To: Design office
Subject: Six-rotor survey drone with stabilised camera

We inspect power lines and quarries with our own crews, and we repair our aircraft ourselves. We need a hexacopter survey drone with a camera gimbal, 100 a year.

It must carry 2.8 kg of extra sensors on four M4 screws, 144 mm apart across the aircraft and 70 mm along it. Our sensor boxes hang up to 300 mm down and need another 50 mm to the ground. Without that payload it must hover for 0.43 hours. Full thrust must be at least 1.8 times the loaded weight. Our permit ends at 25 kg at take-off.

It must use our packs: 44.4 V, 22 Ah, 5.0 kg, 112 mm wide, 360 mm long and 62 mm high, with blade contacts in the front face and a handle and switch in the rear face.

Ready to fly, it must fit a pad 2.1 m square. For the van it must go into a space of 850 x 650 x 800 mm high. One person makes it ready and changes the pack without tools.

The camera must look from 25 degrees above the horizon to straight down, and still straight down when the aircraft brakes 25 degrees nose-up. It must pan 130 degrees to each side.

It also carries our rotating 24 GHz radar (base 64 mm across, antenna 136 mm wide), which needs a level view all round above the propellers, and our forward radar (76 x 61 x 16 mm). The two satellite antennas that give us heading must stand at least 400 mm apart.

We land on rough ground with slopes up to 15 degrees, and fly in dust and steady rain. Our crews must be able to change a motor, motor controller, blade or the whole camera unit with hand tools and no soldering.

## Design

**What the aircraft has to lift**

My mass budget is 14.2 kg ready to fly, so 17.0 kg with payload. Solid milled fittings could take the empty aircraft to about 16.1 kg, so I work the loads at 18.9 kg.

Each rotor then hovers at 18.9 x 9.81 / 6 = 30.9 N. I size it for 65 N at 6,000 rpm. Six give 390 N against a weight of 185 N, or 2.1 times.

The fold pin lies 421 mm from the rotor axis, so full thrust puts 65 x 0.421 = 27 N m on each arm root. I design for 30 N m. For a hard landing I take 3 g: 18.9 x 9.81 x 3 / 4 = 139 N a leg.

**Where six rotors go round a long pack**

The pack is 360 mm long, so the body is long too. A regular hexagon with the same rotor spacing of 664 mm puts the side rotors 664 mm out. From this body their arms would measure 519 mm, and differ from the corner arms. I set the side rotors at 555 mm and the corner ones at 336 and 627 mm. All six arms then reach 410 mm from hinge face to rotor, and are one design. The 570 mm discs clear each other by 94 mm or more.

Neighbours turn opposite ways. In this long layout the three clockwise rotors have their middle 39 mm off centre, so an equal yaw step also rolls the aircraft. The flight controller must give the corner rotors 555 / 672 = 0.83 of the side rotors' step.

**Motors and blades**

Each rotor has a direct-drive 6015 outrunner of 170 rpm/V. Peak thrust asks an estimated 1.55 N m against 1.8 N m peak; a loaded hover asks 1.55 x 30.9 / 65 = 0.74 N m against 1.0 rated. At 0.056 N m/A the peak draws 28 A, within the 40 A controller. The 30 A plugs are too close for an estimate: the current must be measured before they are ordered.

A 31 g blade with its mass centred about 120 mm out pulls 0.031 x 628² x 0.12 = 1.5 kN. Its weakest section is the eye, 10 x (17 - 8.2) = 88 mm², or 17 MPa on average and about three times that at the hole's edge. Moist glass-filled PA6 breaks at about 110 MPa, so I choose it, injection moulded; fatigue and the weld line at the eye still need an endurance run. At 1,200 blades a year, two moulds give aerofoils that match. The root has 1 degree of draft, and troughs on both sides keep its 10 mm height from becoming one thick lump. The blades pivot on brass bushes in a milled 7075 hub and swing back for transport.

**Arms that thrust holds shut**

The arms fold down, on a 6 mm pin 26 mm below the tube's axis. Thrust therefore presses the hinge faces together. With the pin on top and the lock below, flight would pull on the lock: 27.4 N m over 53 mm is 517 N. Here the lock carries only the arm's weight on the ground and the shock of landing.

The lock is a hand lever. Its roller rides over the edge of an M6 set screw and rests on its end, 0.3 mm above the lever pin's line, so that load draws the lever shut. The screw takes up wear, and a sprung catch stops a stray touch from lifting the lever.

Base, sleeve and lever are milled from 7075-T6. The base stands between two decks 44 mm apart: 30 N m over 44 mm is 682 N in each deck, or 170 N on each of its four M4 screws.

The arm is a bought carbon tube, 30 mm with a 1 mm wall. At the sleeve's mouth it sees 65 x 353 / 639 = 36 MPa. A 25 mm tube would see 53 MPa, but has only 57 % of the stiffness.

**Controllers under the motors**

With controllers in the body, three heavy phase leads would cross every fold. I put each controller in the pod under its motor, on an aluminium lid that cools it. Two supply leads and one CAN pair then pass the arm. They lie in a braided sleeve across the hinge, and a loose coil in the tube gives 70 mm where the fold draws 45.

The lid hangs 30 mm down on its leads. Three plugs of different shape come out, and the four motor screws are then free. The motor's plug passes a slot in the pod's roof, so nothing is soldered. The pods are milled from 6061.

**Decks, box and legs**

Two 2.5 mm decks with four trussed ribs form the body's beam. Decks and box panels are routed from phenolic laminate. Carbon plate would be stiffer, but phenolic does not conduct beside a 200 A supply. The panels have tabs trapped in slots, so they need no screws of their own.

The pack slides in from the rear below the decks. On top it would take the place of the antennas and raise 5 kg. Rails guide it onto a floating blade socket, a latch rises behind it, and two thumb screws hold the hatch.

The box's underside stands 401 mm above the ground. Splayed carbon legs, 18 mm across, reach skids 558 mm apart. Without a tie each leg would put 139 x 0.18 = 25 N m into a thin deck, so two cross tubes join the legs through the box.

**A camera that hangs in balance**

Three direct-drive motors turn a ball 80 mm across. The turning parts weigh an estimated 0.52 kg, centred about 16 mm behind the ball's centre. A yaw axis straight over the ball would need 0.52 x 9.81 x 0.016 = 0.08 N m for each g of side load, and the motor is rated at 0.06. I move the axis 16 mm back, which leaves about 0.002 N m. A 15 m/s side wind on the ball adds about 0.005 N m.

Pitch and roll axes meet at the ball's centre, so their motors of 0.03 and 0.04 N m mainly accelerate the camera. Yoke, yaw arm and caps are 6061, and the drive cap cools the camera. Four silicone balls isolate the unit, and two posts catch it if one pulls out.

**Radars, antennas and rain**

The rotating radar sits in a nylon drum on the roof. Its antenna starts 648 mm above the ground, 54 mm over the propeller bolts. Under the body, legs and payload would block it. The satellite antennas stand 480 mm apart under an ABS canopy, thermoformed in one piece. Foam gaskets stop spray, and drains empty the drum and pods.

The drum, the forward radar's bracket, the leg clamps and the skid tees are printed in PA12 powder: 100 sets a year do not repay moulds.

**Supply**

Hovering at 16.1 kg takes about 6 x 0.63 N m x 400 rad/s / 0.8 = 1.9 kW, or 43 A. At full thrust the shafts take 6 x 1.55 x 628 = 5.8 kW, or 132 A before losses and 132 / 0.8 = 165 A with them, so socket and pack fuse are 200 A parts. A board on the lower deck feeds each arm through a 40 A fuse. Motors, controllers, radars, avionics, bearings and plugs are bought.

**Building and mending it**

The lower deck comes first, with hinge bases and leg sockets. The box and legs go on with the aircraft on its back. Then come the arms, the upper deck with its avionics, the gimbal, canopy and drum, the balanced propellers, and last the pack and its hatch. The gimbal leaves by four screws and one plug, a blade by its hub plate. A broken arm tube is slower: five rivets are drilled out, and the new tube is drilled in place.

**Check against the brief**

- Take-off mass under 25 kg: met, 17.0 kg by budget and 18.9 kg at worst.
- Payload of 2.8 kg on the given screws: the holes are there, but a large box covers the openings through which nuts are held. The floor needs riveted nut plates, which aren't in the model yet. The floor's strength at 3 g is to be tested.
- Your pack: met, with 0.5 mm of play on each side and 0.6 mm above.
- Thrust of 1.8 times: 2.1 by estimate, to be tested.
- Hover of 0.43 h: 1.9 kW uses 817 of the pack's 977 Wh. To be tested. With full payload I expect about 20 minutes.
- Pad of 2.1 m: met, 1,824 x 1,680 mm over the blade tips.
- Van space: met, about 740 x 588 x 685 mm folded. The arms hang 54 mm clear of the floor.
- No tools for arms or pack: met. Nothing locks folded arms and blades, so they need a strap, which must still be added.
- Camera: the angles are met, 30 degrees up, 120 down against 90 + 25 = 115, and 150 to each side. Toward the side and rear the legs and any payload stand in the picture, and looking up, the front propellers do. When braking, the largest box starts about 6 degrees from the picture's middle. Which views must be free is a question to you, still open.
- Radars: met. The rotating one looks out above the propellers, and the forward one hangs on the box's front.
- Antennas: met, 480 mm.
- Payload height of 350 mm: met, 399 mm under the screw heads. The box may reach 80 mm forward of the screws' centre; beyond that the gimbal's plug hangs.
- Slope of 15 degrees: met for tipping, open for strength. Even with the centre of mass at arm height it tips only at atan(279 / 535) = 27.5 degrees. One skid lands first, though, and at 3 g puts 278 x 0.144 = 40 N m into each of its legs at the clamp. Whether tubes and printed clamps bear that must be worked out.
- Rain and dust: to be tested. The fold hinges are open and need rinsing. Spray can pass the arm notches to the power board, which needs a sealing coat, not specified so far.
- Repairs without soldering: met for all four units. Blades must be replaced in matched pairs, and the propeller balanced again.

One weak spot stays. An unlocked arm that is dropped hits its stop with about 3 J, and may set the hinge slightly. Crews should lower arms by hand. Before release the stop needs a buffer, which is not drawn.

design.py (build123d, millimetres) builds the pieces and their assembly, and ends with product, the parts list, where each made piece names the folder of its shop programs. Its other words: bodies: what moves as one, the first standing still; joins: how the copies of a body hold; joints: a tree, each at 0 in the pose drawn; stops: copies that meet at the end of a range; springs: their two ends; cables: drawn only; order: each copy with the way it comes from, and how far; show: about six seconds of the product at work; limbs: a latch, tab or flap that bends as part of its piece; yearly: how many are made in a year; spec: the ratings, loads, sizes and flows of such a product; drives: what moves each axis; tools: tool points with their payload; balances: it walks, flies, swims or balances. Part 1 of 5:

FILE: design.py
"""Hexacopter survey drone: six folding arms, a radar drum, a forward radar and a three-axis ball gimbal. The nose points to -y."""

import math
from functools import cache

from build123d import *


# ---- Layout
ARM_Z = 535  # arm axes above the floor
SIDE_ROTOR_X = 555
CORNER_ROTOR = (336, 627)
CORNER_ANGLE = 55  # corner arms, from the cross axis
ARM_REACH = 410  # hinge face to rotor axis
BLEND = 6.5  # between a sleeve and its lugs
LEAD_IN = 0.5

# ---- Screws: pitch, and the clearance hole
PITCH = {2.5: 0.45, 3: 0.5, 4: 0.7, 6: 1}
CLEAR = {2.2: 2.5, 2.5: 2.9, 2.9: 3.4, 3: 3.4, 4: 4.5}
PILOT = {2.2: 1.7, 2.9: 2.3}  # thread-forming screws in nylon
NUT_AF = STANDOFF_AF = 5.5  # M3

PLATE_T = 2.5
DECK_GAP = 44
DECK_INSET = 7.5  # inside the canopy's rim
LOWER_TOP = ARM_Z - DECK_GAP / 2
LOWER_Z = LOWER_TOP - PLATE_T
UPPER_Z = ARM_Z + DECK_GAP / 2
UPPER_TOP = UPPER_Z + PLATE_T
SPACER_D = 7
SPACER_THREAD = 10
DECK_SPACERS = [(0, -269), (0, 269)]
RIB_X, RIB_FROM_Y, RIB_BAY, RIB_BAYS = 84, 31, 63, 3  # four trusses make one beam of the two decks
RIB_T, RIB_POST, RIB_BAR, RIB_THREAD = 6, 8, 4, 9
RISER_D, RISER_SPAN = 10, 90
GROMMET = (25, 2, 19, 31, 2)  # hole, panel, bore, flange and its thickness
GROMMET_HOLE, GROMMET_T = GROMMET[:2]
GROMMET_SEAT_D = 33  # the plate is spot-faced to the grommet's groove
POWER_WAY_Y, SIGNAL_WAY_Y, FLOOR_WAY_Y = -168, -203, -200  # grommets
AERIAL_WAY_Y, GIMBAL_WAY = 178, (-62, -92)  # grommets
LOWER_WAYS = [(0, POWER_WAY_Y), (0, SIGNAL_WAY_Y), (0, AERIAL_WAY_Y), GIMBAL_WAY]
ACCESS_Y, ACCESS_SIZE = 78, (70, 36)  # openings over the power board
# Windows of the upper deck (x, y, width, length); the first two reach the side arms' plugs
DECK_WINDOWS = [(x, 0, 36, 56) for x in (-56, 56)] + [(x, -150, 40, 80) for x in (-54, 54)] + [(0, 180, 44, 56)]
CANOPY_BLOCK, CANOPY_BLOCK_SPAN = (28, 12, 10), 18

# ---- Canopy
CANOPY_HALF_W, CANOPY_HALF_L = 120.5, 295.5  # at the rim
CANOPY_GAP = 24.5  # rim to hinge face, at every arm
CANOPY_RIM_Z, CANOPY_WAIST_Z, CANOPY_TOP_Z = 512, 557, 612
CANOPY_WALL, CANOPY_R = 2, 6
SKIRT_DRAFT, BAND_LEAN, ROOF_PITCH = 3, 28, 23
SHOULDER = (102, 588)  # x, z of the roof's eaves
RIDGE_NOSE, RIDGE_CREST, RIDGE_FOOT = (46, 262, 611), (44, 95, 636), (73, 45, 601)  # corners of a ridge's flank
RIDGE_END_Y = 252
SPINE_W, SPINE_H, SPINE_FROM_Y = 44, 2.5, 113  # raised strip on the tail ridge
PLATFORM_Z, PLATFORM_R, PLATFORM_DRAFT = 613, 101, 10
NOTCH_W, NOTCH_TOP, NOTCH_R = 38, 19, 10  # round the arm roots
CANOPY_SCREW_Z, CANOPY_HOLES = 518, {3: 4, 4: 5}  # wide holes, since the formed sheet strays
DRUM_WAY_Y, DRUM_WAY_D = -56, 14
CANOPY_GASKET, GASKET_INSET = (3.5, 6), DECK_INSET - 0.5  # width, height; the canopy's band squeezes its upper edge
DRUM_GASKET, DRUM_GASKET_W, DRUM_GASKET_T = (116, 144), 6, 4.5  # squeezed to 3

# ---- Drum
DRUM_Z, DRUM_H, DRUM_D, DRUM_WALL = 616, 69, 168, 2
DRUM_LID_D, DRUM_LID_H, DRUM_DISH_D, DRUM_DISH_DEPTH = 172, 7, 92, 0.8
DRUM_SCREW_Z, DRUM_SCREW_ANGLES = DRUM_H - 4.5, (-30, 90, 210)  # three screws round the lid's band
DRUM_BOSS, DRUM_LID_PLAY = (5, 6), 0.15
DRUM_FLOOR_T, DRUM_RIM_H, DRUM_PLAY = 3, 12, 0.3
HOOKS, HOOK_ARC, HOOK_T, HOOK_SLIT = 6, 10, 2.2, 1.5  # count, degrees, thickness; 35 N put the cover on and 70 N pull it off
BARB, BARB_Z, BARB_BACK, HOOK_TOP = 1, 21, 1, 25.5
SCANNER_D, SCANNER_H, SCANNER_EARS = 64, 20, 39
SCANNER_SEAT_Z = DRUM_Z + DRUM_FLOOR_T + 6
SCANNER_PORT = Pos(0, -SCANNER_D / 2, SCANNER_H / 2)
# Rain that passes the cover's joint leaves by a drain at each low corner of the ribbed floor, outside the gasket; the lead's way and the screws stand above it
DRUM_DRAIN_R, DRUM_DRAIN_ANGLES, DRUM_SCREW_BOSS = 77, (-24, 24, 84, 96, 156, 204, 264, 276), 2
DRUM_GROMMET, DRUM_COLLAR_D, DRUM_COLLAR_H = (DRUM_WAY_D, 2, 2.8, 19, 2), 24, 7  # hole, panel, bore, flange and its thickness
PRY_NOTCH = (14, 2.5)  # at the back of the cover's rim

# ---- Arm hinge: x runs outward from the hinge face, z up from the tube's axis
TUBE_D, TUBE_WALL = 30, 1  # stock roll-wrapped carbon tube, as are legs, skids and cross tubes
TUBE_SEAT_D, TUBE_ID = TUBE_D + 0.2, TUBE_D - 2 * TUBE_WALL
SLEEVE_D, SLEEVE_L, SLEEVE_SHOULDER = 34, 57, 5
KEEL = 17.5  # flats between the lugs
STUB_L = 33
BLOCK_L, BLOCK_W = 30, 36
BLOCK_SCREWS = [(-STUB_L - BLOCK_L / 2 + dx, y) for dx in (-9, 9) for y in (-12, 12)]
BLOCK_THREAD = 9
FOLD_PIN, FOLD_PIN_D, FOLD_RANGE = (-11, -26), 6, 90
FORK_W, FORK_R = 21, 8.5
TONGUE_W, TONGUE_R = 12, 8
TONGUE_FOOT_X, TONGUE_FOOT_R = 16, 16  # its flank runs out into the keel
ROOT_RELIEF = (18, 12)  # in the base's face, for the fillet at the tongue's root
HEEL_Z = FOLD_PIN[1] - 11  # the heel ends the fold
BUSH_D, BUSH_L, BUSH_FLANGE_D, BUSH_FLANGE_T = 8, 6, 12, 1  # flanged bush 6 x 8 x 6
FORK_GAP, FORK_GAP_L = TONGUE_W + 2 * BUSH_FLANGE_T + 0.1, 26
FORK_FLARE = (4, 1)  # length and width of the lead-in at its mouth
CLAMP_FROM, CLAMP_DEPTH, CLAMP_SCREW_Z, CLAMP_SCREWS_X = 30, 29, -24, (37, 50)
SLIT_W, SLIT_SAW_R, SLIT_SAW_Z = 1.5, 25, -38
SLIT_END_X = 40  # the saw's centre
RIVET_HOLE, SLEEVE_RIVET_X = 3.3, 44
RIVET_D, RIVET_GRIP, RIVET_HEAD, RIVET_RIM, RIVET_CROWN, RIVET_BULB, RIVET_MANDREL = 3.2, 3.1, 6.7, 0.45, 1.3, 4.6, 2  # blind rivet 3.2 x 6
LUG_TOP, EAR_W, LOCK_LUG_W = 32, 11, 10
SPRING_SLOT_W, SPRING_FLOOR = 6, 19
CORNER_R = 3.2  # inside corners of side profiles
GUIDE_THROAT, GUIDE_L, GUIDE_R, GUIDE_SEAT = 14, 10, 7, (29.5, 2)  # a trumpet in each hinge face keeps the leads off the metal
BRAID_D, BRAID_END_X = 10, 62  # the leads cross the hinge in a braided sleeve
ROOT_GRIP = (BRAID_D - 0.4, TUBE_ID + 0.3, 8)  # holds the sleeve in the block: bore, outside, length

# ---- Lock lever
LEVER_PIN, LEVER_PIN_D, LEVER_RANGE = (-11, 27), 4, 45
LEVER_W, HANDLE_W, CHEEK_GAP = 18, 14, 11.2
LEVER_HEEL_X, LEVER_ROOT_END, LEVER_TIP_X = -19, 24, 101
LEVER_TOP, LEVER_WEB_Z, HANDLE_Z, CHEEK_Z = 36.5, 33, 29, 20.5
LEVER_FOOT_X, LEVER_FOOT_L, PAD_D, PAD_T = 74, 7, 6, 2
# The roller rides over the edge of a set screw in the sleeve's lug and comes to rest on its flat end, just above the line of the lever pin, so that load draws it home.
# The screw takes up all play and wear: it is set until the lever shuts with 20 N, and is drawn just touching.
LOCK_R, LUG_R, ADJUSTER_Z, ADJUSTER_L = 26, 25.2, 26, 12  # the screw's end and the lug's face from the lever pin
ROLLER_D, ROLLER_BORE, ROLLER_L, ROLLER_Z = 7, 4.1, 10.8, 27.3
ROLLER_X = LEVER_PIN[0] + LOCK_R + ROLLER_D / 2
CHEEK_LEAD = 0.8
PIN_PLAY = 0.03
PIN_ENDS = {FOLD_PIN_D: (10, 1.5, 4, 9, 0.7), LEVER_PIN_D: (7, 1, 3.2, 7, 0.6)}  # head's diameter and height; DIN 6799 groove, outside, thickness
SPRING_WIRE, SPRING_R, SPRING_PITCH, SPRING_TURNS, SPRING_TIP_X, SPRING_PRELOAD = 1, 4.9, 1.05, 4, -18, 55  # three times the lever's weight
SPRING_ARBOR = (4.2, 8, 5)  # bore, outside, length

# ---- Safety catch: its toe hooks under the keeper on the sleeve, until a thumb presses its button
KEEPER_X, KEEPER_Z, KEEPER_TOP, KEEPER_NOTCH, KEEPER_END = 31, 24, 27, 5, 44  # the lip's tip, underside and top; the notch's depth; the foot of its slope
CATCH_PIN, CATCH_PIN_D, CATCH_T, CATCH_RANGE = (31.5, 32.8), 3, 3, 13
CATCH_BITE, CATCH_PLAY, CATCH_BUTTON = 1.3, 0.2, (44.5, 38)  # end and top of the button
CATCH_SLOT_W, CATCH_SLOT = 3.4, [(22.5, 34.5), (25.5, HANDLE_Z - 2), (36, 30), (46, LEVER_TOP)]  # where each step begins, and its floor
CATCH_SPRING, CATCH_SPRING_X, CATCH_SPRING_TURNS = (0.3, 3, 6.4), 40.5, 6  # wire, outside, fitted length; 10 long when free

# ---- Motor pod: about the rotor axis, z from the tube's axis
POD_D, POD_TOP, POD_BOTTOM, POD_FLAT_X = 68, 11, -12, -27.5
POD_WALL, POD_ROOF, POD_LID_T = 2.5, 3.5, 2
POD_SLEEVE_X, POD_SHOULDER_X, POD_BELL_CLEAR_R = -82, -41, 35.5
POD_CLAMP_END, POD_CLAMP_DEPTH, POD_SCREW, POD_RIVETS_X, POD_SLIT_END_X = -66, 28, (-74, -24), (-59, -50), -66
POD_WAY_D = 14
ARM_LEADS = {"red": (3.5, 0.3, 11.4), "black": (3.5, -3.6, 16), "grey": (2.5, 3.8, 8)}  # plus, minus and CAN: diameter, y in the pod's bush, radius of the loop behind it
# The way squeezes the bush onto the leads, and its flange takes their pull to the pod's wall
POD_BUSH_L, POD_BUSH_FLANGE, POD_BUSH_LEAD_Z, SQUEEZE = 16, (17, 15, 1.5), 2, 0.2
PHASE_Y, PHASE_D, PHASE_PITCH, MOTOR_WAY_D = 22, 3, 3.6, 11  # the motor's three leads, in a radial row
PHASE_BEND, PHASE_REACH = 10, (17, 20.4, 23.8)  # their bend under the roof, and the x of their loops
# The roof's only opening passes the motor's plug; the motor traps the seal's flange in a recess round it
PHASE_SLOT_Y, PHASE_SLOT, PHASE_SLOT_R, PHASE_FLANGE = 17.5, (8.5, 22), 2, 1
PHASE_SEAL_PROUD = 0.3  # the flange seals, squeezed so far by the motor; the plug under it only keeps it in the slot
DRAIN_D, DRAINS = 3, [(-21, 15), (16, -22)]
LID_SCREW_R, LID_SCREW_ANGLES, LID_BOSS_R, LID_THREAD = 29.5, (0, 120, 240), 4, 7
TUBE_L = ARM_REACH + POD_SHOULDER_X - SLEEVE_SHOULDER
ESC_D, ESC_H, ESC_SCREW_R, ESC_PORT_X, ESC_PORT_L = 46, 5.5, 15, -6, 9
# The controller's plugs, for supply, motor and CAN: y and z of the socket, the latch's side, pitch, height, and each pole's corner radius.
# Square, half-round and round poles key them: none enters another's socket, or its own reversed
ESC_PLUGS = {
    "Controller plug": (8, 8.8, 1, 5.7, 6.6, (0.3, 2)),
    "Phase plug": (-9.5, 8.8, -1, 5.7, 6.6, (2, 2, 1.1)),
    "Controller bus plug": (9, 14.3, 1, 2, 4.4, (0.1, 0.7, 0.7)),
}
ESC_PLUG_L, ESC_POLE_L, ESC_POLE_PLAY = 9, 7, 0.1
ESC_LUG, ESC_LATCH_T, ESC_LATCH_BITE = (3, 0.8, 3), 1, 0.6  # the socket's lug, and the arm that hooks behind it
LID_DROP = 30  # the leads' loops in the pod let the lid hang so far below it
SLACK_FROM_X, SLACK_D, SLACK_PITCH, SLACK_TURNS = 85, 16, 57, 4  # the leads' coil in the tube

# ---- Rotor motor: outrunner 6015, z from its mounting face
MOTOR_D, MOTOR_H, MOTOR_SKIRT_Z, MOTOR_RIM_Z = 66.5, 28, 3.5, 25.5
MOTOR_FLANGE_D, MOTOR_FLANGE_T, MOTOR_CIRCLE = 59, 5, 32  # four M4
STATOR_D, STATOR_H, STATOR_Z, MOTOR_TUBE_D, MOTOR_TUBE_H = 60, 15, 7.5, 21, 20
SHAFT_D, MOTOR_SEAT_D, MOTOR_SEAT_T = 8, 27, 7.5
BEARING_D, BEARING_T, BEARING_SPLIT_D = 16, 5, 10.6  # 688
MOTOR_BEARINGS_Z = (1.5, MOTOR_TUBE_H - BEARING_T)

# ---- Propeller, 22 x 7 inch: z from the hub's seat, x along the blades
HUB_W, HUB_T, HUB_POST_L, HUB_PLATE_T = 18, 4.5, 28, 2
BLADE_PIVOT, BLADE_RANGE = 23, 90
HUB_SCREWS = [(x, y) for x in (-9, 9) for y in (-4, 4)]  # four M3
# A blade pulls 1.5 kN at 6000 rpm; in glass-filled nylon that asks for a taller eye than in carbon
WASHER_T, ROOT_T, ROOT_R, ROOT_END, BLADE_BUSH_D, BLADE_PLAY = 0.5, 10, 8.5, 32, 8, 0.2
ROOT_FLAT_X, ROOT_DRAFT = 5, 1  # where the flanks begin that stop on the post
ROOT_RIB, ROOT_WEB, ROOT_BOSS_R, TROUGH_R = 2.9, 3.6, 6.6, 1.2  # a trough in each side leaves two filleted ribs and a web, which run out into the aerofoil
DISC_D, DISC_BORE, DISC_T, DISC_FREE, DISC_GAP = 16, 8.2, 0.4, 0.9, 0.55  # disc spring DIN 2093 C 16, drawn free; its 150 N give the blade its friction
HUB_H = HUB_T + WASHER_T + ROOT_T + DISC_GAP
BLADE_Z = HUB_T + WASHER_T + ROOT_T / 2
BLADE_EDGE = 0.9
BLADE_ARCH = 0.015  # beyond the neck each section is arched by this share of its width
# radius; y and z of the leading edge; y and z of the trailing edge; thickness; height of both edges.
# The neck keeps 100 mm2 or more, centred on the line of pull, and bears 28 MPa at 6000 rpm
BLADE_NECK = [(ROOT_END, HUB_W / 2, 0, -HUB_W / 2, 0, ROOT_T, ROOT_T), (37, 9.6, 0.5, -9.8, -0.3, 9.6, 8.6), (43, 11, 1.8, -12, -1.3, 8.4, 5.8), (50, 12.7, 3.6, -16, -3.4, 6.6, 3), (57, 13.7, 4.9, -21, -5.9, 5.2, 1.4), (63, 14, 5.3, -27, -8, 4.6, BLADE_EDGE)]
BLADE_SPAN = [BLADE_NECK[-1], (100, 15, 5, -25, -6, 3.9), (140, 15, 4, -21, -3.5, 3.4), (180, 14, 3.5, -18, -1.5, 2.9), (220, 12, 3, -15, -0.5, 2.4), (255, 10, 2.5, -13, 0, 2), (275, 8, 2.5, -12, 0.5, 1.7)]
BLADE_TIP = [BLADE_SPAN[-1], (280, 3, 2, -12, 0.5, 1.5), (285, -6, 1, -12, 0.5, 1.2)]
# radius; y of the troughs' two flanks; z, thickness and slope of the web between them
BLADE_WEB = [(radius, HUB_W / 2 - ROOT_RIB, ROOT_RIB - HUB_W / 2, 0, ROOT_WEB, 0) for radius in (BLADE_PIVOT, 28, ROOT_END)]
BLADE_WEB += [(37, 6.8, -7, 0.2, ROOT_WEB, 0.04), (43, 8.3, -9.2, 0.6, 3.8, 0.12), (50, 10.2, -13, 1.1, 4, 0.24), (56, 11.3, -17, 1.5, 4.4, 0.3), (62, 12, -21, 1.7, 6.6, 0.33)]

# ---- Landing gear: a leg's z runs up its axis, x outward, y along the skid
LEG_D, LEG_WALL, LEG_Y, LEG_SPLAY = 18, 1, 125, 20
SKID_X, SKID_HALF_L = 279, 286
CAP_D, CAP_L, CAP_END, CAP_GRIP = 30, 64, 6, 1
SKID_Z = CAP_D / 2
FITTING_D, FITTING_BORE = 23, LEG_D + 0.2
TEE_L, TEE_H, TEE_SHOULDER, TEE_SCREW, LUG_T, NUT_POCKET = 34, 36, 11, (13, 16), 9, 1.5
CROSS_D, CROSS_Z, CROSS_STUB_D, CROSS_GRIP = 12, 412, 22, 16
CROSS_BORE = CROSS_D + 0.4
CROSS_BOLT_IN, CROSS_BOLT_SEAT, CROSS_NUT_SEAT = 9, 10, 8.8  # a bolt through each end, drilled once the legs stand
LEG_CLAMP_Z, LEG_CLAMP_SCREWS, LEG_CLAMP_LUG = (-10, 18), [(14.5, -3), (14.5, 11)], 18.5
WEDGE_X, WEDGE_W, WEDGE_Z = (-15, 13), 42, -12  # the leg socket's flange
SOCKET_END, SOCKET_SHOULDER, SOCKET_LUG, SOCKET_LUG_T, SOCKET_SCREW = -42, -9, 24, 10, (-19.5, -36)
SOCKET_SAW_R, SOCKET_SAW = 25, (-32.5, -34)
SOCKET_HOLES = [(x, y) for x in (-6, 8) for y in (-16, 16)]  # in the deck's plane
COS_SPLAY, TAN_SPLAY = math.cos(math.radians(LEG_SPLAY)), math.tan(math.radians(LEG_SPLAY))
LEG_TOP = (LOWER_Z - SKID_Z) / COS_SPLAY
LEG_TOP_X = SKID_X - (LOWER_Z - SKID_Z) * TAN_SPLAY
LEG_L = LEG_TOP + SOCKET_SHOULDER - TEE_SHOULDER
CROSS_LEG_X = SKID_X - (CROSS_Z - SKID_Z) * TAN_SPLAY

# ---- Battery box
FLOOR_Z, PANEL_T = 401, 2
FLOOR_TOP = FLOOR_Z + PLATE_T
BOX_H = LOWER_Z - FLOOR_TOP
BOX_SIDE, BOX_END = (102, 150), (76, 220)  # inside corners
END_PANEL_W = 156
CORNER_PANEL_L = math.dist(BOX_SIDE, BOX_END) - 1.6
TAB_L, TAB_PLAY, TAB_RELIEF_R, TAB_LEDGE = 20, 0.2, 1.5, 2.5
SIDE_TOP_TABS, SIDE_FLOOR_TABS, FRONT_TOP_TABS = (-55, 55), (-142, 0, 142), (-50, 50)
SIDE_END_TAB_L = 8
END_TAB, END_TAB_Z, EAR_H = (16, 2.8), 426, 26  # each corner panel's tab stands in an ear of the front panel or a notch of the hatch
END_SLOT_X, END_SLOT_W = 76.7, 3.2
SIDE_HOLES, SIDE_HOLE_Z, SIDE_HOLE_D = (-134, -34, 66), 424, 5
SIDE_VENTS, SIDE_VENT_Z, SIDE_VENT = (-86, 0), 458, (14, 3)
WINDOW_X, WINDOW_Z, WINDOW_SIZE, POCKET_DEPTH = 45.5, 456.5, (37, 27), 25
BOX_SPACERS = [(x, y) for x in (-72, 72) for y in (-176, -60, 60)]
PAYLOAD_HOLES = [(x, y) for x in (-72, 72) for y in (-35, 35)]  # four M4 under the centre of mass
POST, POST_X = 10, 70
AERIALS, AERIAL_D, AERIAL_L = [(-30, 178), (30, 178)], 10, 108  # the radio's aerials hang under the floor, far from the GNSS antennas
PAYLOAD_PORT = (-80, -90)  # GX16 socket for the gimbal
CROSS_HALF_L = BOX_SIDE[0] + PANEL_T + CROSS_GRIP
CROSS_BOLT_X = BOX_SIDE[0] + PANEL_T + CROSS_BOLT_IN
SADDLE, SADDLE_X, SADDLE_SPAN = (14, 34, 18.5), 71, 24
TRAY_Z, TRAY_W, TRAY_Y = FLOOR_TOP + SADDLE[2], 128, (-188, 218)
TRAY_TOP = TRAY_Z + PLATE_T
BATTERY, BATTERY_Y = (112, 360, 62), 25  # behind the middle, to balance the gimbal
BATTERY_SWITCH, FINGER_HOLE = (-44, 20), 20  # x and z of the switch on its rear face
BATTERY_GRIP, GRIP_Z, GRIP_LIP = (68, 32, 40), 14, (6, 14)  # the handle's pocket, and the lip that fingers hook behind
BATTERY_FRONT, BATTERY_BACK = BATTERY_Y - BATTERY[1] / 2, BATTERY_Y + BATTERY[1] / 2
RAIL, RAIL_FLARE, RAIL_FROM_Y, RAIL_SCREWS_Y = (6, 10), (6.5, 26), -150, (-100, 0, 100, 180)  # width and height; the mouth's width and length
RAIL_X = BATTERY[0] / 2 + 0.5
# The latch rises behind the battery and bears on the shoulders of its window in the tray; 8 N press it down
LATCH_Y, LATCH_ROOT, LATCH_T, LATCH_H, LATCH_PLAY = 140, 12, 2.6, 5, 0.3
LATCH_W, LATCH_TAIL_W, LATCH_SHOULDER_Y, LATCH_RANGE = 36, 22, BATTERY_BACK + 6, 5.8
LATCH_GAP, LATCH_SQUARE, LATCH_TAPER = 1.2, 2, 1  # the catch's play behind the pack, its square foot
HOOP_T, HOOP_R, HOOP_PLAY, HOOP_HALF_W = 1.5, 1.5, 0.6, 80
HOOP_LIP, HOOP_LIP_Y, HOOP_LIP_ANGLE = (80, 12), 21, 40  # leads the battery under the hoop
STOP_T, STOP_W, STOP_H, STOP_FOOT, STOP_Y = 2, 84, 52, 24, BATTERY_FRONT - 6
PRONG_W, PRONG_R, PRONG_H = 15, 8, LOWER_TOP + 1 - TRAY_TOP  # two prongs of the stop stand in the lower deck
PRONG_X = (STOP_W - PRONG_W) / 2
STOP_SCREWS, BLADE_SOCKET_Z, BLADE_NOSE, BLADE_SOCKET_SPAN = [(-24, -16), (24, -16)], 34, (34, 12), 60
BLADE_ENTRY, BLADE_FLOAT = 12, 1.5
MOUNT, MOUNT_TOP = (8, STOP_T, 5, 11, 1.8), 2.6  # the socket floats on two grommets, so that rails and hoops carry the battery
HATCH_PAD = (66, 34, 20)  # squeezed to 15, it keeps the battery home on its socket

# ---- Forward radar
RADAR, RADAR_AT = (76, 16, 61), (0, -237, 373.5)
RADAR_FACE, RADAR_SEAM = (66, 55, 2), (-3, 0.6)  # the raised radome; y and width of the case's seam
RADAR_SCREWS_Z, RADAR_EAR_T = (-1, 18), 3.5
BRACKET_Z, BRACKET_T, BRACKET_SPAN = 405, 7, 56

# ---- Gimbal, about the ball's centre
BALL_AT = (0, -182, 277)
BALL_R, BALL_WALL, BALL_SEAM_X, BALL_FLAT_X = 40, 2, 21, 35.3
NOSE_D, NOSE_Y, LENS_D, LENS_T = 38, -36, 25, 1.5
BALL_SCREW_R = 30.5
BALL_SCREWS = [(BALL_SCREW_R * math.cos(math.radians(a)), BALL_SCREW_R * math.sin(math.radians(a))) for a in (0, 125, 235)]  # y, z
BALL_SCREW_SEAT = BALL_SEAM_X + 2
CAMERA, CAMERA_EAR_Z, CAMERA_THREAD = (27, 34, 27), 16, 5
# Both caps are aluminium: the camera lies on the drive cap's boss with thermal paste and is cooled through it, and the solid idler cap balances it about the roll axis
CAP_BOSS, CAP_POCKET, CUP_D = (25, 38), (52, 6), 29.25  # bore and outside; outside and depth; the pitch motor's cup
# Pilots keep the pitch axis in line: the motor's two and the idler stub's in reamed holes, the caps' in the shell's two registers, which are bored in one pass
PITCH_PILOT_D, PITCH_PILOT_L, CAP_PILOT_D, CAP_PILOT_L, REGISTER_L, PILOT_PLAY = 12, 1.5, 56, 2.5, 3, 0.02
GIMBAL_MOTORS = {"Yaw": (40, 18), "Roll": (35, 15), "Pitch": (28, 14)}  # diameter, height
GIMBAL_CIRCLE, GIMBAL_GRIP, GIMBAL_BORE, HARNESS_WAY_D = 19, 3.3, 5.5, 8.5  # four M2.5; hollow shafts, and the holes before them
CHEEK_X, CHEEK_D, LIMB_T, YOKE_ARM_H = 37.5, 38, 7, 22  # the ball enters with its pilot and 0.7 to spare
CHEEK_FLARE = (4, 1.2)  # length and width of the lead-in at the yoke's mouth
YOKE_BACK_Y, YOKE_KNEE, YOKE_R = 42, (17, 23), 8  # inside of the yoke: x at the back, y at the cheeks
RECESS_D, COVER_D, COVER_H = 26, 35, 3
GROOVE_W, GROOVE_DEPTH, GROOVE_CUTTER = 5.5, 4, 20  # cable way
STRIP_W, STRIP_T, STRIP_LIP, STRIP_PLAY = 8.4, 0.8, 1.2, 0.1  # a strip shuts each groove, and two lips centre it
STRIP_LIFT = 3  # the yaw arm's strip comes in from the side, so far off its groove
HARNESS_D, HARNESS_LANE, HARNESS_DEPTH, HARNESS_BEND = 1.6, 1.7, 2.6, 5  # up to six cores of 32 AWG in a sleeve
HARNESS_BUSH = (6, HARNESS_WAY_D, LIMB_T - GROOVE_DEPTH)  # lines a limb's hole before a hollow shaft: bore, outside, length
# Hard stops beyond the controller's ranges keep the harnesses from winding up: yaw at 169 degrees, roll at 45, pitch 5 past each end
GIMBAL_LUG, PITCH_STOP_R, PITCH_STOP_PLAY, PITCH_STOP_L, PITCH_GROOVE = 5, 15.5, 5, 12, (3.5, 4.5)
YAW_RANGE, ROLL_RANGE, PITCH_RANGE = 150, 40, (-120, 30)  # past the nadir by the 30 degrees that the aircraft tilts
YAW_ARM_W, YAW_ARM_Z, YAW_ARM_R, ROLL_SKIRT_D = 32, 47, 11, 42
YAW_Y = 16  # the yaw axis stands behind the ball, over the centre of mass of all that it turns
ROLL_FACE_Y = YOKE_BACK_Y + LIMB_T + GIMBAL_MOTORS["Roll"][1]
YAW_FACE_Z = YAW_ARM_Z + LIMB_T + GIMBAL_MOTORS["Yaw"][1]
BASE_SIDE, BASE_H, BASE_SKIRT_D, BASE_EAR = 54, 25, 50, 31
GIMBAL_BOARD, GIMBAL_BOARD_SPAN, GIMBAL_BOARD_Z = (48, 48, 1.6), 41, YAW_FACE_Z + 11
GIMBAL_BOARD_WAY = 7  # for the harnesses from the yaw shaft
GIMBAL_PORTS = {"Yaw": (-9, 19, 0), "Roll": (9, 19, 0), "Pitch": (19.5, -5, -90), "Camera": (-19.8, -4.5, 90), "Supply": (0, -16, 0)}  # x, y and turn of its sockets
DAMPER_PLATE_Z = YAW_FACE_Z + BASE_H
DAMPER_SPAN, DAMPER_H, DAMPER_NECK_D, DAMPER_PLATE = 60, 12, 8, 76
HANGER_Z = DAMPER_PLATE_Z + PLATE_T + DAMPER_H
HANGER_SCREWS = [(x, y) for x in (-50, 50) for y in (-16, 16)]
# Two posts hang free through the damper plate, and their washers catch the gimbal if a damper pulls out
DROP_POSTS, DROP_POST_L, DROP_HOLE, DROP_WASHER = [(-36, -13), (36, 13)], 18, 10, (3.2, 15, 1)
HANGER_DROP = FLOOR_Z - BALL_AT[2] - HANGER_Z - PLATE_T

# ---- Power board and avionics
POWER_BOARD, POWER_BOARD_SPAN, POWER_BOARD_LIFT = (100, 180, 2.4), (88, 116), 8
POWER_BOARD_Z = LOWER_TOP + POWER_BOARD_LIFT
POWER_BOARD_TOP = POWER_BOARD_Z + POWER_BOARD[2]
END_OUTLET_X, BOARD_END = 32, POWER_BOARD[1] / 2
# x, y on the board's edge and the way that it faces, in the order of the arms
OUTLETS = [(50, 0, 0), (END_OUTLET_X, BOARD_END, 90), (-END_OUTLET_X, BOARD_END, 90), (-50, 0, 180), (-END_OUTLET_X, -BOARD_END, 270), (END_OUTLET_X, -BOARD_END, 270)]
TERMINALS, TERMINAL, TERMINAL_PINS = [(-12, -78), (12, -78)], (16, 16, 11), (6, 2.54, 1.5)  # plus and minus; pins in a row, their pitch and holes
LUG, MAIN_LEAD_D = (12, 2, 24, 7.5), 8  # cable lug 16-6: the palm's width and thickness, the hole to the end, the barrel
BOOT_WALL, BOOT_LIFT = 1.2, 1  # the terminals' covers, and their gap to the board
XT60 = (17.5, 15.5, 8.2, 7.2, 15.5, 2.7)  # socket's length, width, height; its pins' spacing, set-back and holes
BUS_PORTS = [(44, 34, 0), (12, 84, 90), (-12, 84, 90), (-44, 34, 180), (-44, -42, 180), (44, -42, 0)]  # CAN sockets for the arms
SUPPLY_PORTS = {"A": (-8, 66), "B": (8, 66), "Radio": (18, 56), "Hub": (29, -47), "Gimbal": (-31, -47)}
# x, y, size, and the x of the ports in the front and the rear face
MODULES = {
    "Flight controller": (0, 0, (46, 90, 24), (-10, 10), (-15, -5, 5, 15)),
    "Bus hub": (0, -140, (60, 40, 12), (-20, -10, 0), (-10, 0, 10, 20)),
    "RTK receiver": (-58, 135, (44, 60, 14), (5,), ()),
    "Radio": (54, 145, (50, 76, 20), (-12, 0, 12), ()),
}
MODULE_SCREW_INSET, PORT_Z, PLUG, PLUG_DEPTH = 10, 6, (8, 8, 4), 4
COAX_PORTS = {"RTK receiver": [(-10, -1), (10, 1)], "Radio": [(-18, 1), (-4, 1)]}  # SMA sockets: x, and the front or the rear face
SMA_D, SMA_PITCH, SMA_L, SMA_GRIP, SMA_PLUG_L = 6.35, 0.706, 8, 5, 12  # 1/4-36
GX_D, GX_FRONT, GX_BACK, GX_PLUG_L = 16, 11.5, 7.5, 40  # GX16, M16 x 1
CONTROLLER_PAD = (14, 14, 2)
ANTENNA_Y, ANTENNA_D, ANTENNA_H, ANTENNA_SPAN = 240, 28, 42, 20

LOW = (Align.CENTER, Align.CENTER, Align.MIN)
HIGH = (Align.CENTER, Align.CENTER, Align.MAX)


# ======== Shared features


def facing(point, direction):
    """A place whose z points along direction."""
    return Location(Plane(point, z_dir=direction))


def on_circle(diameter, angles):
    return [(diameter / 2 * math.cos(math.radians(a)), diameter / 2 * math.sin(math.radians(a))) for a in angles]


def corners(sketch, *points):
    """The sketch's corners that lie nearest to these points."""
    return [sketch.vertices().sort_by_distance((*point, 0))[0] for point in points]


def drill_depth(d, depth):
    return depth + 3 * PITCH[d]


@cache
def tapped_hole(d, depth):
    """A blind thread down from z = 0, with the tap drill's run-out and point."""
    r, deep = (d - PITCH[d]) / 2, drill_depth(d, depth)
    with BuildPart() as hole:
        with BuildSketch(Plane.XZ):
            Polygon((0, 0), (0, -deep - 0.6 * r), (r, -deep), (r, -depth), (d / 2, -depth), (d / 2, 0), align=None)
        revolve(axis=Axis.Z)
    return hole.part


def lugged(plane, diameter, *lugs):
    """A round section with blended lugs (width, reach along the plane's y)."""
    with BuildSketch(plane) as section:
        Circle(diameter / 2)
        for width, reach in lugs:
            with Locations((0, reach / 2)):
                Rectangle(width, abs(reach))
        for width, reach in lugs:
            root = math.copysign(math.sqrt(diameter**2 - width**2) / 2, reach)
            fillet(corners(section, (-width / 2, root), (width / 2, root)), BLEND)
    return section.sketch


def saw_slit(start, end, radius):
    """What a slitting saw sweeps in the plane y = 0, between two places of its centre."""
    with BuildPart() as slit:
        with BuildSketch(Plane.XZ):
            SlotCenterPoint(((start[0] + end[0]) / 2, (start[1] + end[1]) / 2), end, 2 * radius)
        extrude(amount=SLIT_W / 2, both=True)
    return slit.part


def pinch_hole(width):
    """Along z through a split lug: clear in the upper jaw, M3 in the lower."""
    with BuildPart() as hole:
        Cylinder(CLEAR[3] / 2, width, align=LOW)
        Cylinder(1.5, width, align=HIGH)
    return hole.part


@cache
def grommet_hole():
    with BuildPart() as hole:
        Cylinder(GROMMET_HOLE / 2, PLATE_T, align=LOW)
        with Locations((0, 0, GROMMET_T)):
            Cylinder(GROMMET_SEAT_D / 2, PLATE_T, align=LOW)
    return hole.part


def tube(d, wall, length):
    with BuildPart() as part:
        with BuildSketch():
            Circle(d / 2)
            Circle(d / 2 - wall, mode=Mode.SUBTRACT)
        extrude(amount=length)
    return part.part


def ring(bore, d, height):
    return tube(d, (d - bore) / 2, height)


def pillar(d, length, thread):
    """A round spacer, tapped at both ends."""
    with BuildPart() as part:
        Cylinder(d / 2, length, align=LOW)
        chamfer(part.edges().filter_by(GeomType.CIRCLE), LEAD_IN)
        with Locations(facing((0, 0, length), (0, 0, 1)), facing((0, 0, 0), (0, 0, -1))):
            add(tapped_hole(thread, SPACER_THREAD), mode=Mode.SUBTRACT)
    return part.part


def arm_place(x, y, angle):
    a = math.radians(angle)
    return Location((x - ARM_REACH * math.cos(a), y - ARM_REACH * math.sin(a), ARM_Z), (0, 0, angle))


# Right, rear right, rear left, left, front left, front right
ARMS = [
    arm_place(SIDE_ROTOR_X, 0, 0),
    arm_place(CORNER_ROTOR[0], CORNER_ROTOR[1], CORNER_ANGLE),
    arm_place(-CORNER_ROTOR[0], CORNER_ROTOR[1], 180 - CORNER_ANGLE),
    arm_place(-SIDE_ROTOR_X, 0, 180),
    arm_place(-CORNER_ROTOR[0], -CORNER_ROTOR[1], 180 + CORNER_ANGLE),
    arm_place(CORNER_ROTOR[0], -CORNER_ROTOR[1], -CORNER_ANGLE),
]
CLOCKWISE = [True, False, True, False, True, False]
LEGS = [Rot(0, 0, turn) * Location((SKID_X, y, SKID_Z), (0, -LEG_SPLAY, 0)) for turn in (0, 180) for y in (-LEG_Y, LEG_Y)]
BLOCK_HOLES = [tuple((arm * Pos(x, y)).position)[:2] for arm in ARMS for x, y in BLOCK_SCREWS]
LEG_HOLES = [(side * (LEG_TOP_X + x), leg_y + y) for side in (1, -1) for leg_y in (-LEG_Y, LEG_Y) for x, y in SOCKET_HOLES]
RIB_POSTS = [RIB_BAY * k for k in range(RIB_BAYS + 1)]
RIBS = [Location(Plane((side * RIB_X - end * RIB_T / 2, end * RIB_FROM_Y, LOWER_TOP), x_dir=(0, end, 0), z_dir=(end, 0, 0))) for side in (-1, 1) for end in (-1, 1)]
SPACER_HOLES = DECK_SPACERS + [tuple((rib * Pos(x, 0, RIB_T / 2)).position)[:2] for rib in RIBS for x in RIB_POSTS]
RISERS = [(x * RISER_SPAN / 2, y * RISER_SPAN / 2) for x in (-1, 1) for y in (-1, 1)]
BOARD_POSTS = [(x * POWER_BOARD_SPAN[0] / 2, y * POWER_BOARD_SPAN[1] / 2) for x in (-1, 1) for y in (-1, 1)]
HATCH_POSTS = [(x, BOX_END[1] - POST / 2) for x in (-POST_X, POST_X)]
SADDLES = [(x, y) for x in (-SADDLE_X, SADDLE_X) for y in (-LEG_Y, LEG_Y)]
SADDLE_HOLES = [(x, y + dy * SADDLE_SPAN / 2) for x, y in SADDLES for dy in (-1, 1)]
LATCH_HOLES = [(x * LATCH_W / 3, LATCH_Y + LATCH_ROOT / 2) for x in (-1, 1)]
RAIL_HOLES = [(x * (RAIL_X + RAIL[0] / 2), y) for x in (-1, 1) for y in RAIL_SCREWS_Y]
CANOPY_SCREW_Y = CANOPY_HALF_L - (CANOPY_SCREW_Z - CANOPY_RIM_Z) * math.tan(math.radians(SKIRT_DRAFT))
CANOPY_BLOCK_Y = CANOPY_SCREW_Y - CANOPY_WALL - 0.3 - CANOPY_BLOCK[1] / 2
CANOPY_BLOCK_HOLES = [(x * CANOPY_BLOCK_SPAN / 2, y * CANOPY_BLOCK_Y) for x in (-1, 1) for y in (-1, 1)]
MODULE_HOLES = [(x, y + end * (size[1] / 2 - MODULE_SCREW_INSET)) for name, (x, y, size, _, _) in MODULES.items() if name != "Flight controller" for end in (-1, 1)]
MODULE_HOLES += [(x * ANTENNA_SPAN / 2, y * ANTENNA_Y) for x in (-1, 1) for y in (-1, 1)]
GIMBAL_HOLES = on_circle(GIMBAL_CIRCLE, (45, 135, 225, 315))
BASE_EARS = on_circle(2 * BASE_EAR, (0, 90, 180, 270))
DAMPERS = [(x * DAMPER_SPAN / 2, y * DAMPER_SPAN / 2) for x in (-1, 1) for y in (-1, 1)]
GIMBAL_BOARD_HOLES = [(x * GIMBAL_BOARD_SPAN / 2, y * GIMBAL_BOARD_SPAN / 2) for x in (-1, 1) for y in (-1, 1)]
SCANNER_HOLES = on_circle(2 * SCANNER_EARS, (90, 210, 330))
MOTOR_HOLES = on_circle(MOTOR_CIRCLE, (45, 135, 225, 315))
LID_HOLES = on_circle(2 * LID_SCREW_R, LID_SCREW_ANGLES)
ESC_HOLES = on_circle(2 * ESC_SCREW_R, (90, 270))
PHASE_LEADS = [(0, PHASE_Y + k * PHASE_PITCH) for k in (-1, 0, 1)]


def wall_place(start, end):
    """A panel stands on the floor with its inner face on this line, which runs anticlockwise round the box: x along it, y up, z outward."""
    along = Vector(end[0] - start[0], end[1] - start[1], 0).normalized()
    return Location(Plane(((start[0] + end[0]) / 2, (start[1] + end[1]) / 2, FLOOR_TOP), x_dir=along, z_dir=along.cross(Vector(0, 0, 1))))


BOX_CORNERS = [(BOX_SIDE[0], -BOX_SIDE[1]), BOX_SIDE, BOX_END, (-BOX_END[0], BOX_END[1])]
BOX_CORNERS += [(-x, -y) for x, y in BOX_CORNERS]
WALLS = [wall_place(a, b) for a, b in zip(BOX_CORNERS, BOX_CORNERS[1:] + BOX_CORNERS[:1])]
SIDE_WALLS, CORNER_WALLS, HATCH_WALL, FRONT_WALL = WALLS[0::4], WALLS[1::2], WALLS[2], WALLS[6]
SIDE_LOWER_TABS = [(x, SIDE_END_TAB_L if x else TAB_L) for x in SIDE_FLOOR_TABS]


def tab_slots(walls, tabs):
    """Place and length of the slot for each tab (x, length) of these walls."""
    slots = []
    for wall in walls:
        along = Plane(wall).x_dir
        for x, length in tabs:
            middle = (wall * Pos(x, 0, PANEL_T / 2)).position
            slots.append((Location((middle.X, middle.Y), math.degrees(math.atan2(along.Y, along.X))), length + PANEL_T + 2 * TAB_PLAY))
    return slots


DECK_SLOTS = tab_slots(SIDE_WALLS, [(x, TAB_L) for x in SIDE_TOP_TABS]) + tab_slots(CORNER_WALLS, [(0, TAB_L)]) + tab_slots([FRONT_WALL], [(x, TAB_L) for x in FRONT_TOP_TABS])
DECK_SLOTS += [(Pos(side * PRONG_X, STOP_Y - STOP_T / 2), PRONG_W + STOP_T + 2 * TAB_PLAY) for side in (-1, 1)]
FLOOR_SLOTS = tab_slots(SIDE_WALLS, SIDE_LOWER_TABS) + tab_slots(CORNER_WALLS + [FRONT_WALL], [(0, TAB_L)])


def body_outline(inset, corner_r):
    """The body's eight-sided plan, this far inside the canopy's rim."""
    a = math.radians(CORNER_ANGLE)
    reach = CORNER_ROTOR[0] * math.cos(a) + CORNER_ROTOR[1] * math.sin(a) - ARM_REACH - CANOPY_GAP - inset
    w, l = CANOPY_HALF_W - inset, CANOPY_HALF_L - inset
    quarter = [(w, (reach - w * math.cos(a)) / math.sin(a)), ((reach - l * math.sin(a)) / math.cos(a), l)]
    half = quarter + [(-x, y) for x, y in reversed(quarter)]
    with BuildSketch() as plan:
        Polygon(*half, *[(-x, -y) for x, y in half], align=None)
        fillet(plan.vertices(), corner_r)
    return plan.sketch


# ======== Canopy and drum


def leaning(point, heading, lean):
    """A facet through point that looks toward heading and leans back from the upright."""
    h, l = math.radians(heading), math.radians(lean)
    return Vector(point), Vector(math.cos(h) * math.cos(l), math.sin(h) * math.cos(l), math.sin(l))


def quartered(*facets):
    """These facets and their mirror images in both middle planes."""
    found = {}
    for point, normal in facets:
        for x in (1, -1):
            for y in (1, -1):
                way = Vector(x * normal.X, y * normal.Y, normal.Z)
                found[tuple(round(v, 4) + 0 for v in way)] = (Vector(x * point.X, y * point.Y, point.Z), way)
    return list(found.values())


def platform_room():
    """The drum's platform is sunk between the two ridges; this is its room, wider by the canopy's edge radius."""
    flare, floor = math.tan(math.radians(PLATFORM_DRAFT)), PLATFORM_Z - CANOPY_R
    r = PLATFORM_R + CANOPY_R * (1 / math.cos(math.radians(PLATFORM_DRAFT)) - flare)
    with BuildPart() as room:
        with BuildSketch(Plane.XZ) as section:
            Polygon((0, floor), (r, floor), (r + DRUM_H * flare, floor + DRUM_H), (0, floor + DRUM_H), align=None)
            fillet(corners(section, (r, floor)), CANOPY_R + 2)
        revolve(axis=Axis.Z)
    return room.part

def faceted(facets, bottom, inset):
    """The block behind these facets with all its edges rounded, inset by a wall or not."""
    with BuildPart() as block:
        with Locations((0, 0, bottom)):
            Box(4 * CANOPY_HALF_W, 4 * CANOPY_HALF_L, DRUM_Z, align=LOW)
        for point, normal in facets:
            split(bisect_by=Plane(point - normal * CANOPY_R, z_dir=normal), keep=Keep.BOTTOM)
        add(platform_room(), mode=Mode.SUBTRACT)
        offset(amount=CANOPY_R - inset, kind=Kind.ARC)
    return block.part


@cache
def canopy_form(inset):
    """The canopy's solid form: its outside, or with a wall's inset its inside."""
    corner = (ARMS[1] * Pos(-CANOPY_GAP, 0, CANOPY_RIM_Z - ARM_Z)).position
    skirts = [leaning(point, heading, SKIRT_DRAFT) for point, heading in (((CANOPY_HALF_W, 0, CANOPY_RIM_Z), 0), (corner, CORNER_ANGLE), ((0, CANOPY_HALF_L, CANOPY_RIM_Z), 90))]
    rise = CANOPY_WAIST_Z - CANOPY_RIM_Z
    bands = [leaning(point + Vector(0, 0, rise) - Vector(normal.X, normal.Y, 0).normalized() * rise * math.tan(math.radians(SKIRT_DRAFT)), heading, BAND_LEAN) for (point, normal), heading in zip(skirts, (0, CORNER_ANGLE, 90))]
    roof = [leaning((SHOULDER[0], 0, SHOULDER[1]), 0, 90 - ROOF_PITCH), leaning((0, 0, CANOPY_TOP_Z), 0, 90)]
    nose, crest, foot = Vector(RIDGE_NOSE), Vector(RIDGE_CREST), Vector(RIDGE_FOOT)
    flank = (crest - nose).cross(foot - nose).normalized()
    ridge_top = (nose, Vector(0, crest.Z - nose.Z, nose.Y - crest.Y).normalized())
    ridge = [ridge_top, (nose, flank), (foot, Vector(flank.X, 0, flank.Z).normalized()), leaning((0, RIDGE_END_Y, CANOPY_TOP_Z), 90, BAND_LEAN)]
    spine = [(nose + Vector(0, 0, SPINE_H), ridge_top[1]), leaning((0, RIDGE_END_Y - 2, CANOPY_TOP_Z), 90, BAND_LEAN), leaning((0, SPINE_FROM_Y, RIDGE_CREST[2]), 270, PLATFORM_DRAFT)]
    spine += [leaning((side * SPINE_W / 2, 0, RIDGE_CREST[2]), heading, 10) for side, heading in ((1, 0), (-1, 180))]
    with BuildPart() as form:
        add(faceted(quartered(*skirts, *bands, *roof), CANOPY_RIM_Z - 4 * CANOPY_R, inset))
        add(faceted(quartered(*ridge), SHOULDER[1] + CANOPY_R, inset))
        add(faceted(spine, SHOULDER[1] + 2 * CANOPY_R, inset))
    return form.part


@cache
def make_canopy():
    with BuildPart() as canopy:
        add(canopy_form(0))
        add(canopy_form(CANOPY_WALL), mode=Mode.SUBTRACT)
        split(bisect_by=Plane.XY.offset(CANOPY_RIM_Z))
        with BuildSketch(*[Plane(arm).location * Location(Plane.YZ) for arm in ARMS]):  # notches for the arm roots
            with Locations((0, NOTCH_TOP)):
                RectangleRounded(NOTCH_W, 2 * DECK_GAP, NOTCH_R, align=(Align.CENTER, Align.MAX))
        extrude(amount=-STUB_L, mode=Mode.SUBTRACT)
        with Locations(*[(x, y, PLATFORM_Z) for x, y in RISERS]):
            Hole(CANOPY_HOLES[4] / 2, 2 * CANOPY_WALL)
        with Locations((0, DRUM_WAY_Y, PLATFORM_Z)):
            Hole(DRUM_WAY_D / 2, 2 * CANOPY_WALL)
        with Locations((0, 0, CANOPY_SCREW_Z)):
            Cylinder(CANOPY_HOLES[3] / 2, 4 * CANOPY_HALF_L, rotation=(90, 0, 0), mode=Mode.SUBTRACT)
    return canopy.part


@cache
def make_canopy_gasket():
    """Stops spray that rises along the skirt; the radio's air passes the deck's windows."""
    with BuildPart() as gasket:
        with BuildSketch():
            add(body_outline(GASKET_INSET, 8))
            add(body_outline(GASKET_INSET + CANOPY_GASKET[0], 5), mode=Mode.SUBTRACT)
        extrude(amount=CANOPY_GASKET[1])
    return gasket.part


@cache
def make_drum_gasket():
    with BuildPart() as gasket:
        with BuildSketch():
            RectangleRounded(*DRUM_GASKET, 26)
            offset(amount=-DRUM_GASKET_W, mode=Mode.SUBTRACT)
        extrude(amount=DRUM_GASKET_T)
    return gasket.part


@cache
def make_canopy_block():
    width, depth, height = CANOPY_BLOCK
    with BuildPart() as block:
        Box(width, depth, height, align=LOW)
        with GridLocations(CANOPY_BLOCK_SPAN, 0, 2, 1):
            Cylinder(1.5, height, align=LOW, mode=Mode.SUBTRACT)
        with Locations((0, 0, CANOPY_SCREW_Z - LOWER_TOP)):
            Cylinder(1.5, depth, rotation=(90, 0, 0), mode=Mode.SUBTRACT)
    return block.part


@cache
def make_drum_base():
    r, foot, seat = DRUM_D / 2 - DRUM_WALL - DRUM_PLAY, DRUM_Z - PLATFORM_Z, SCANNER_SEAT_Z - DRUM_Z
    with BuildPart() as hook:
        with BuildSketch(Plane.XZ):
            Polygon((r - HOOK_T, DRUM_WALL), (r, DRUM_WALL), (r, BARB_Z), (r + BARB, BARB_Z + BARB_BACK), (r + BARB, BARB_Z + 1.5), (r - LEAD_IN, HOOK_TOP), (r - HOOK_T, HOOK_TOP), align=None)
        revolve(axis=Axis.Z, revolution_arc=HOOK_ARC)
    with BuildPart() as base:
        with BuildSketch(Plane.XZ):  # floor, and the rim that centres the cover
            Polygon((0, 0), (DRUM_D / 2, 0), (DRUM_D / 2, DRUM_WALL), (r, DRUM_WALL), (r, DRUM_RIM_H - 2), (r - LEAD_IN, DRUM_RIM_H), (r - DRUM_WALL, DRUM_RIM_H), (r - DRUM_WALL, DRUM_FLOOR_T), (0, DRUM_FLOOR_T), align=None)
        revolve(axis=Axis.Z)
        with Locations((0, 0, DRUM_FLOOR_T)), PolarLocations(r, HOOKS):
            Box(4 * DRUM_WALL, r * math.radians(HOOK_ARC) + 2 * HOOK_SLIT, HOOK_TOP, align=LOW, mode=Mode.SUBTRACT)
        with PolarLocations(0, HOOKS, -HOOK_ARC / 2):
            add(hook.part)
        with PolarLocations(r / 2, 6, 30):  # ribs
            Box(r - 1, DRUM_WALL, seat, align=LOW)
        with Locations(*SCANNER_HOLES):
            Cylinder(4, seat, align=LOW)
        with Locations(*RISERS):
            Cylinder(RISER_D / 2, foot, align=HIGH)
            Cylinder(RISER_D / 2, DRUM_FLOOR_T + DRUM_SCREW_BOSS, align=LOW)
            Hole(CLEAR[4] / 2)
        with Locations(*[(x, y, seat) for x, y in SCANNER_HOLES]):
            Cylinder(PILOT[2.9] / 2, seat - 1, align=HIGH, mode=Mode.SUBTRACT)
        with Locations((0, DRUM_WAY_Y)):  # the grommet's collar
            Cylinder(DRUM_COLLAR_D / 2, seat, align=LOW, mode=Mode.SUBTRACT)
            Cylinder(DRUM_COLLAR_D / 2, DRUM_COLLAR_H, align=LOW)
            Cylinder(DRUM_COLLAR_D / 2 - DRUM_WALL, DRUM_COLLAR_H - DRUM_GROMMET[1], align=LOW, mode=Mode.SUBTRACT)
            Hole(DRUM_WAY_D / 2)
        with Locations(*on_circle(2 * DRUM_DRAIN_R, DRUM_DRAIN_ANGLES)):
            Hole(DRAIN_D / 2)
    return base.part


def round_drum(r):
    """Places on the axes of the lid's screws, looking outward."""
    return [Location(Plane((x, y, DRUM_SCREW_Z), x_dir=(0, 0, 1), z_dir=(x, y, 0))) for x, y in on_circle(2 * r, DRUM_SCREW_ANGLES)]


@cache
def make_drum_cover():
    r, inner, top, groove, depth = DRUM_D / 2, DRUM_D / 2 - DRUM_WALL, DRUM_H - DRUM_WALL, BARB_Z + 0.1, BARB - DRUM_PLAY + 0.1
    with BuildPart() as cover:
        with BuildSketch(Plane.XZ):
            Polygon((inner + LEAD_IN, DRUM_WALL), (r, DRUM_WALL), (r, top - LEAD_IN), (r - LEAD_IN, top), (inner, top),
                    (inner, HOOK_TOP), (inner + depth, HOOK_TOP - 2), (inner + depth, groove + depth * BARB_BACK / BARB), (inner, groove), (inner, DRUM_WALL + 1.5), align=None)
        revolve(axis=Axis.Z)
        with Locations(*round_drum(r - 1)):
            Box(DRUM_BOSS[0], DRUM_BOSS[0], DRUM_BOSS[1], align=HIGH)
        with Locations(*round_drum(r)):
            Hole(PILOT[2.2] / 2, 2 * DRUM_BOSS[1])
        with Locations((0, r, DRUM_WALL)):
            Box(PRY_NOTCH[0], 4 * DRUM_WALL, 2 * PRY_NOTCH[1], mode=Mode.SUBTRACT)
    return cover.part


@cache
def make_drum_lid():
    r, inner, rim, under = DRUM_LID_D / 2, DRUM_D / 2 + DRUM_LID_PLAY, DRUM_H - DRUM_LID_H, DRUM_H - DRUM_WALL
    dish_r, dish_z = DRUM_DISH_D / 2, DRUM_H - DRUM_DISH_DEPTH
    with BuildPart() as lid:
        with BuildSketch(Plane.XZ) as section:
            Polygon((inner, rim), (r, rim), (r, DRUM_H), (dish_r + 1, DRUM_H), (dish_r, dish_z), (0, dish_z), (0, dish_z - DRUM_WALL), (dish_r + 1, dish_z - DRUM_WALL), (dish_r + 2, under), (inner, under), align=None)
            fillet(corners(section, (r, DRUM_H)), 2)
        revolve(axis=Axis.Z)
        with Locations(*round_drum(r)):
            Hole(CLEAR[2.2] / 2, 2 * DRUM_WALL)
    return lid.part


# ======== Decks


@cache
def make_lower_deck():
    with BuildPart() as deck:
        with BuildSketch():
            add(body_outline(DECK_INSET, 6))
            with Locations((0, CANOPY_BLOCK_Y), (0, -CANOPY_BLOCK_Y)):  # lands for the canopy blocks
                RectangleRounded(CANOPY_BLOCK[0] + 2, CANOPY_BLOCK[1], 2)
            for place, length in DECK_SLOTS:
                with Locations(place):
                    SlotOverall(length, PANEL_T + TAB_PLAY, mode=Mode.SUBTRACT)
        extrude(amount=PLATE_T)
        with Locations(*BLOCK_HOLES, *LEG_HOLES):
            Hole(CLEAR[4] / 2)
        with Locations(*SPACER_HOLES, *BOX_SPACERS, *HATCH_POSTS, *BOARD_POSTS, *CANOPY_BLOCK_HOLES):
            Hole(CLEAR[3] / 2)
        with Locations(*LOWER_WAYS):
            add(grommet_hole(), mode=Mode.SUBTRACT)
    return deck.part


@cache
def make_upper_deck():
    with BuildPart() as deck:
        with BuildSketch():
            add(body_outline(DECK_INSET, 6))
            with Locations((0, ACCESS_Y), (0, -ACCESS_Y)):
                RectangleRounded(*ACCESS_SIZE, 8, mode=Mode.SUBTRACT)
            for x, y, width, length in DECK_WINDOWS:
                with Locations((x, y)):
                    RectangleRounded(width, length, 12, mode=Mode.SUBTRACT)
        extrude(amount=PLATE_T)
        with Locations(*BLOCK_HOLES, *RISERS):
            Hole(CLEAR[4] / 2)
        with Locations(*SPACER_HOLES, *MODULE_HOLES):
            Hole(CLEAR[3] / 2)
        with Locations((0, SIGNAL_WAY_Y)):
            add(grommet_hole(), mode=Mode.SUBTRACT)
    return deck.part


def rib_side(height):
    """Two chords, the posts, and a diagonal in each bay."""
    width, rise = RIB_BAY - RIB_POST, DECK_GAP - 2 * RIB_BAR
    with BuildSketch() as side:
        with Locations((RIB_POSTS[-1] / 2, DECK_GAP / 2)):
            Rectangle(RIB_POSTS[-1] + RIB_POST, height)
        for k, post in enumerate(RIB_POSTS[:-1]):
            with BuildSketch(mode=Mode.PRIVATE) as windows:
                Rectangle(width, rise)
                Rectangle(2 * RIB_BAY, RIB_BAR, rotation=(-1) ** k * math.degrees(math.atan2(rise, width)), mode=Mode.SUBTRACT)
                fillet(windows.vertices(), 1.5)
            with Locations((post + RIB_BAY / 2, DECK_GAP / 2)):
                add(windows.sketch, mode=Mode.SUBTRACT)
    return side.sketch


@cache
def make_deck_rib():
    with BuildPart() as rib:
        extrude(rib_side(DECK_GAP), amount=RIB_T)
        with Locations(*[facing((x, y, RIB_T / 2), (0, side, 0)) for x in RIB_POSTS for y, side in ((0, -1), (DECK_GAP, 1))]):
            add(tapped_hole(3, RIB_THREAD), mode=Mode.SUBTRACT)
    return rib.part


@cache
def make_deck_spacer():
    return pillar(SPACER_D, DECK_GAP, 3)


@cache
def make_box_spacer():
    return pillar(SPACER_D, BOX_H, 3)


@cache
def make_drum_riser():
    return pillar(RISER_D, PLATFORM_Z - CANOPY_WALL - UPPER_TOP, 4)


# ======== Arms


def lever_stop():
    """Where the lever's heel lands on the base's ears, with the lever fully up."""
    heel = Vector(LEVER_HEEL_X - LEVER_PIN[0], LEVER_WEB_Z - LEVER_PIN[1]).rotate(Axis.Z, LEVER_RANGE)
    return Vector(LEVER_PIN) + heel


def base_side():
    """Side profile of the hinge base: ears for the lever above, the fork below."""
    crown = Vector(LEVER_PIN[0] - 2, LUG_TOP)
    back = lever_stop() + (lever_stop() - crown).normalized()
    fork_back, fork_z = FOLD_PIN[0] - FORK_R, FOLD_PIN[1] - FORK_R
    with BuildSketch(Plane.XZ) as side:
        Polygon((0, fork_z), (0, LUG_TOP), (crown.X, crown.Y), (back.X, back.Y), (back.X, KEEL), (-STUB_L, KEEL), (-STUB_L, -KEEL), (fork_back, -KEEL), (fork_back, fork_z), align=None)
        fillet(corners(side, (0, fork_z), (fork_back, fork_z)), FORK_R)
        fillet(corners(side, (0, LUG_TOP), (crown.X, crown.Y)), 3)
        with Locations((-STUB_L, 0)):
            Rectangle(BLOCK_L, DECK_GAP, align=(Align.MAX, Align.CENTER))
        fillet(corners(side, (back.X, KEEL), (-STUB_L, KEEL), (-STUB_L, -KEEL), (fork_back, -KEEL)), CORNER_R + 1)
    return side.sketch


def base_section():
    return lugged(Plane.YZ, SLEEVE_D, (EAR_W, LUG_TOP + 1), (FORK_W, FOLD_PIN[1] - FORK_R - 1))


def fork_gap():
    """Plan of the gap that takes the tongue, with a flared mouth."""
    length, flare = FORK_FLARE
    side = [(-FORK_GAP_L, FORK_GAP / 2), (-length, FORK_GAP / 2), (length, FORK_GAP / 2 + 2 * flare)]
    with BuildSketch(Plane.XY.offset(-KEEL)) as gap:
        Polygon(*[(x, -y) for x, y in side], *reversed(side), align=None)
    return gap.sketch
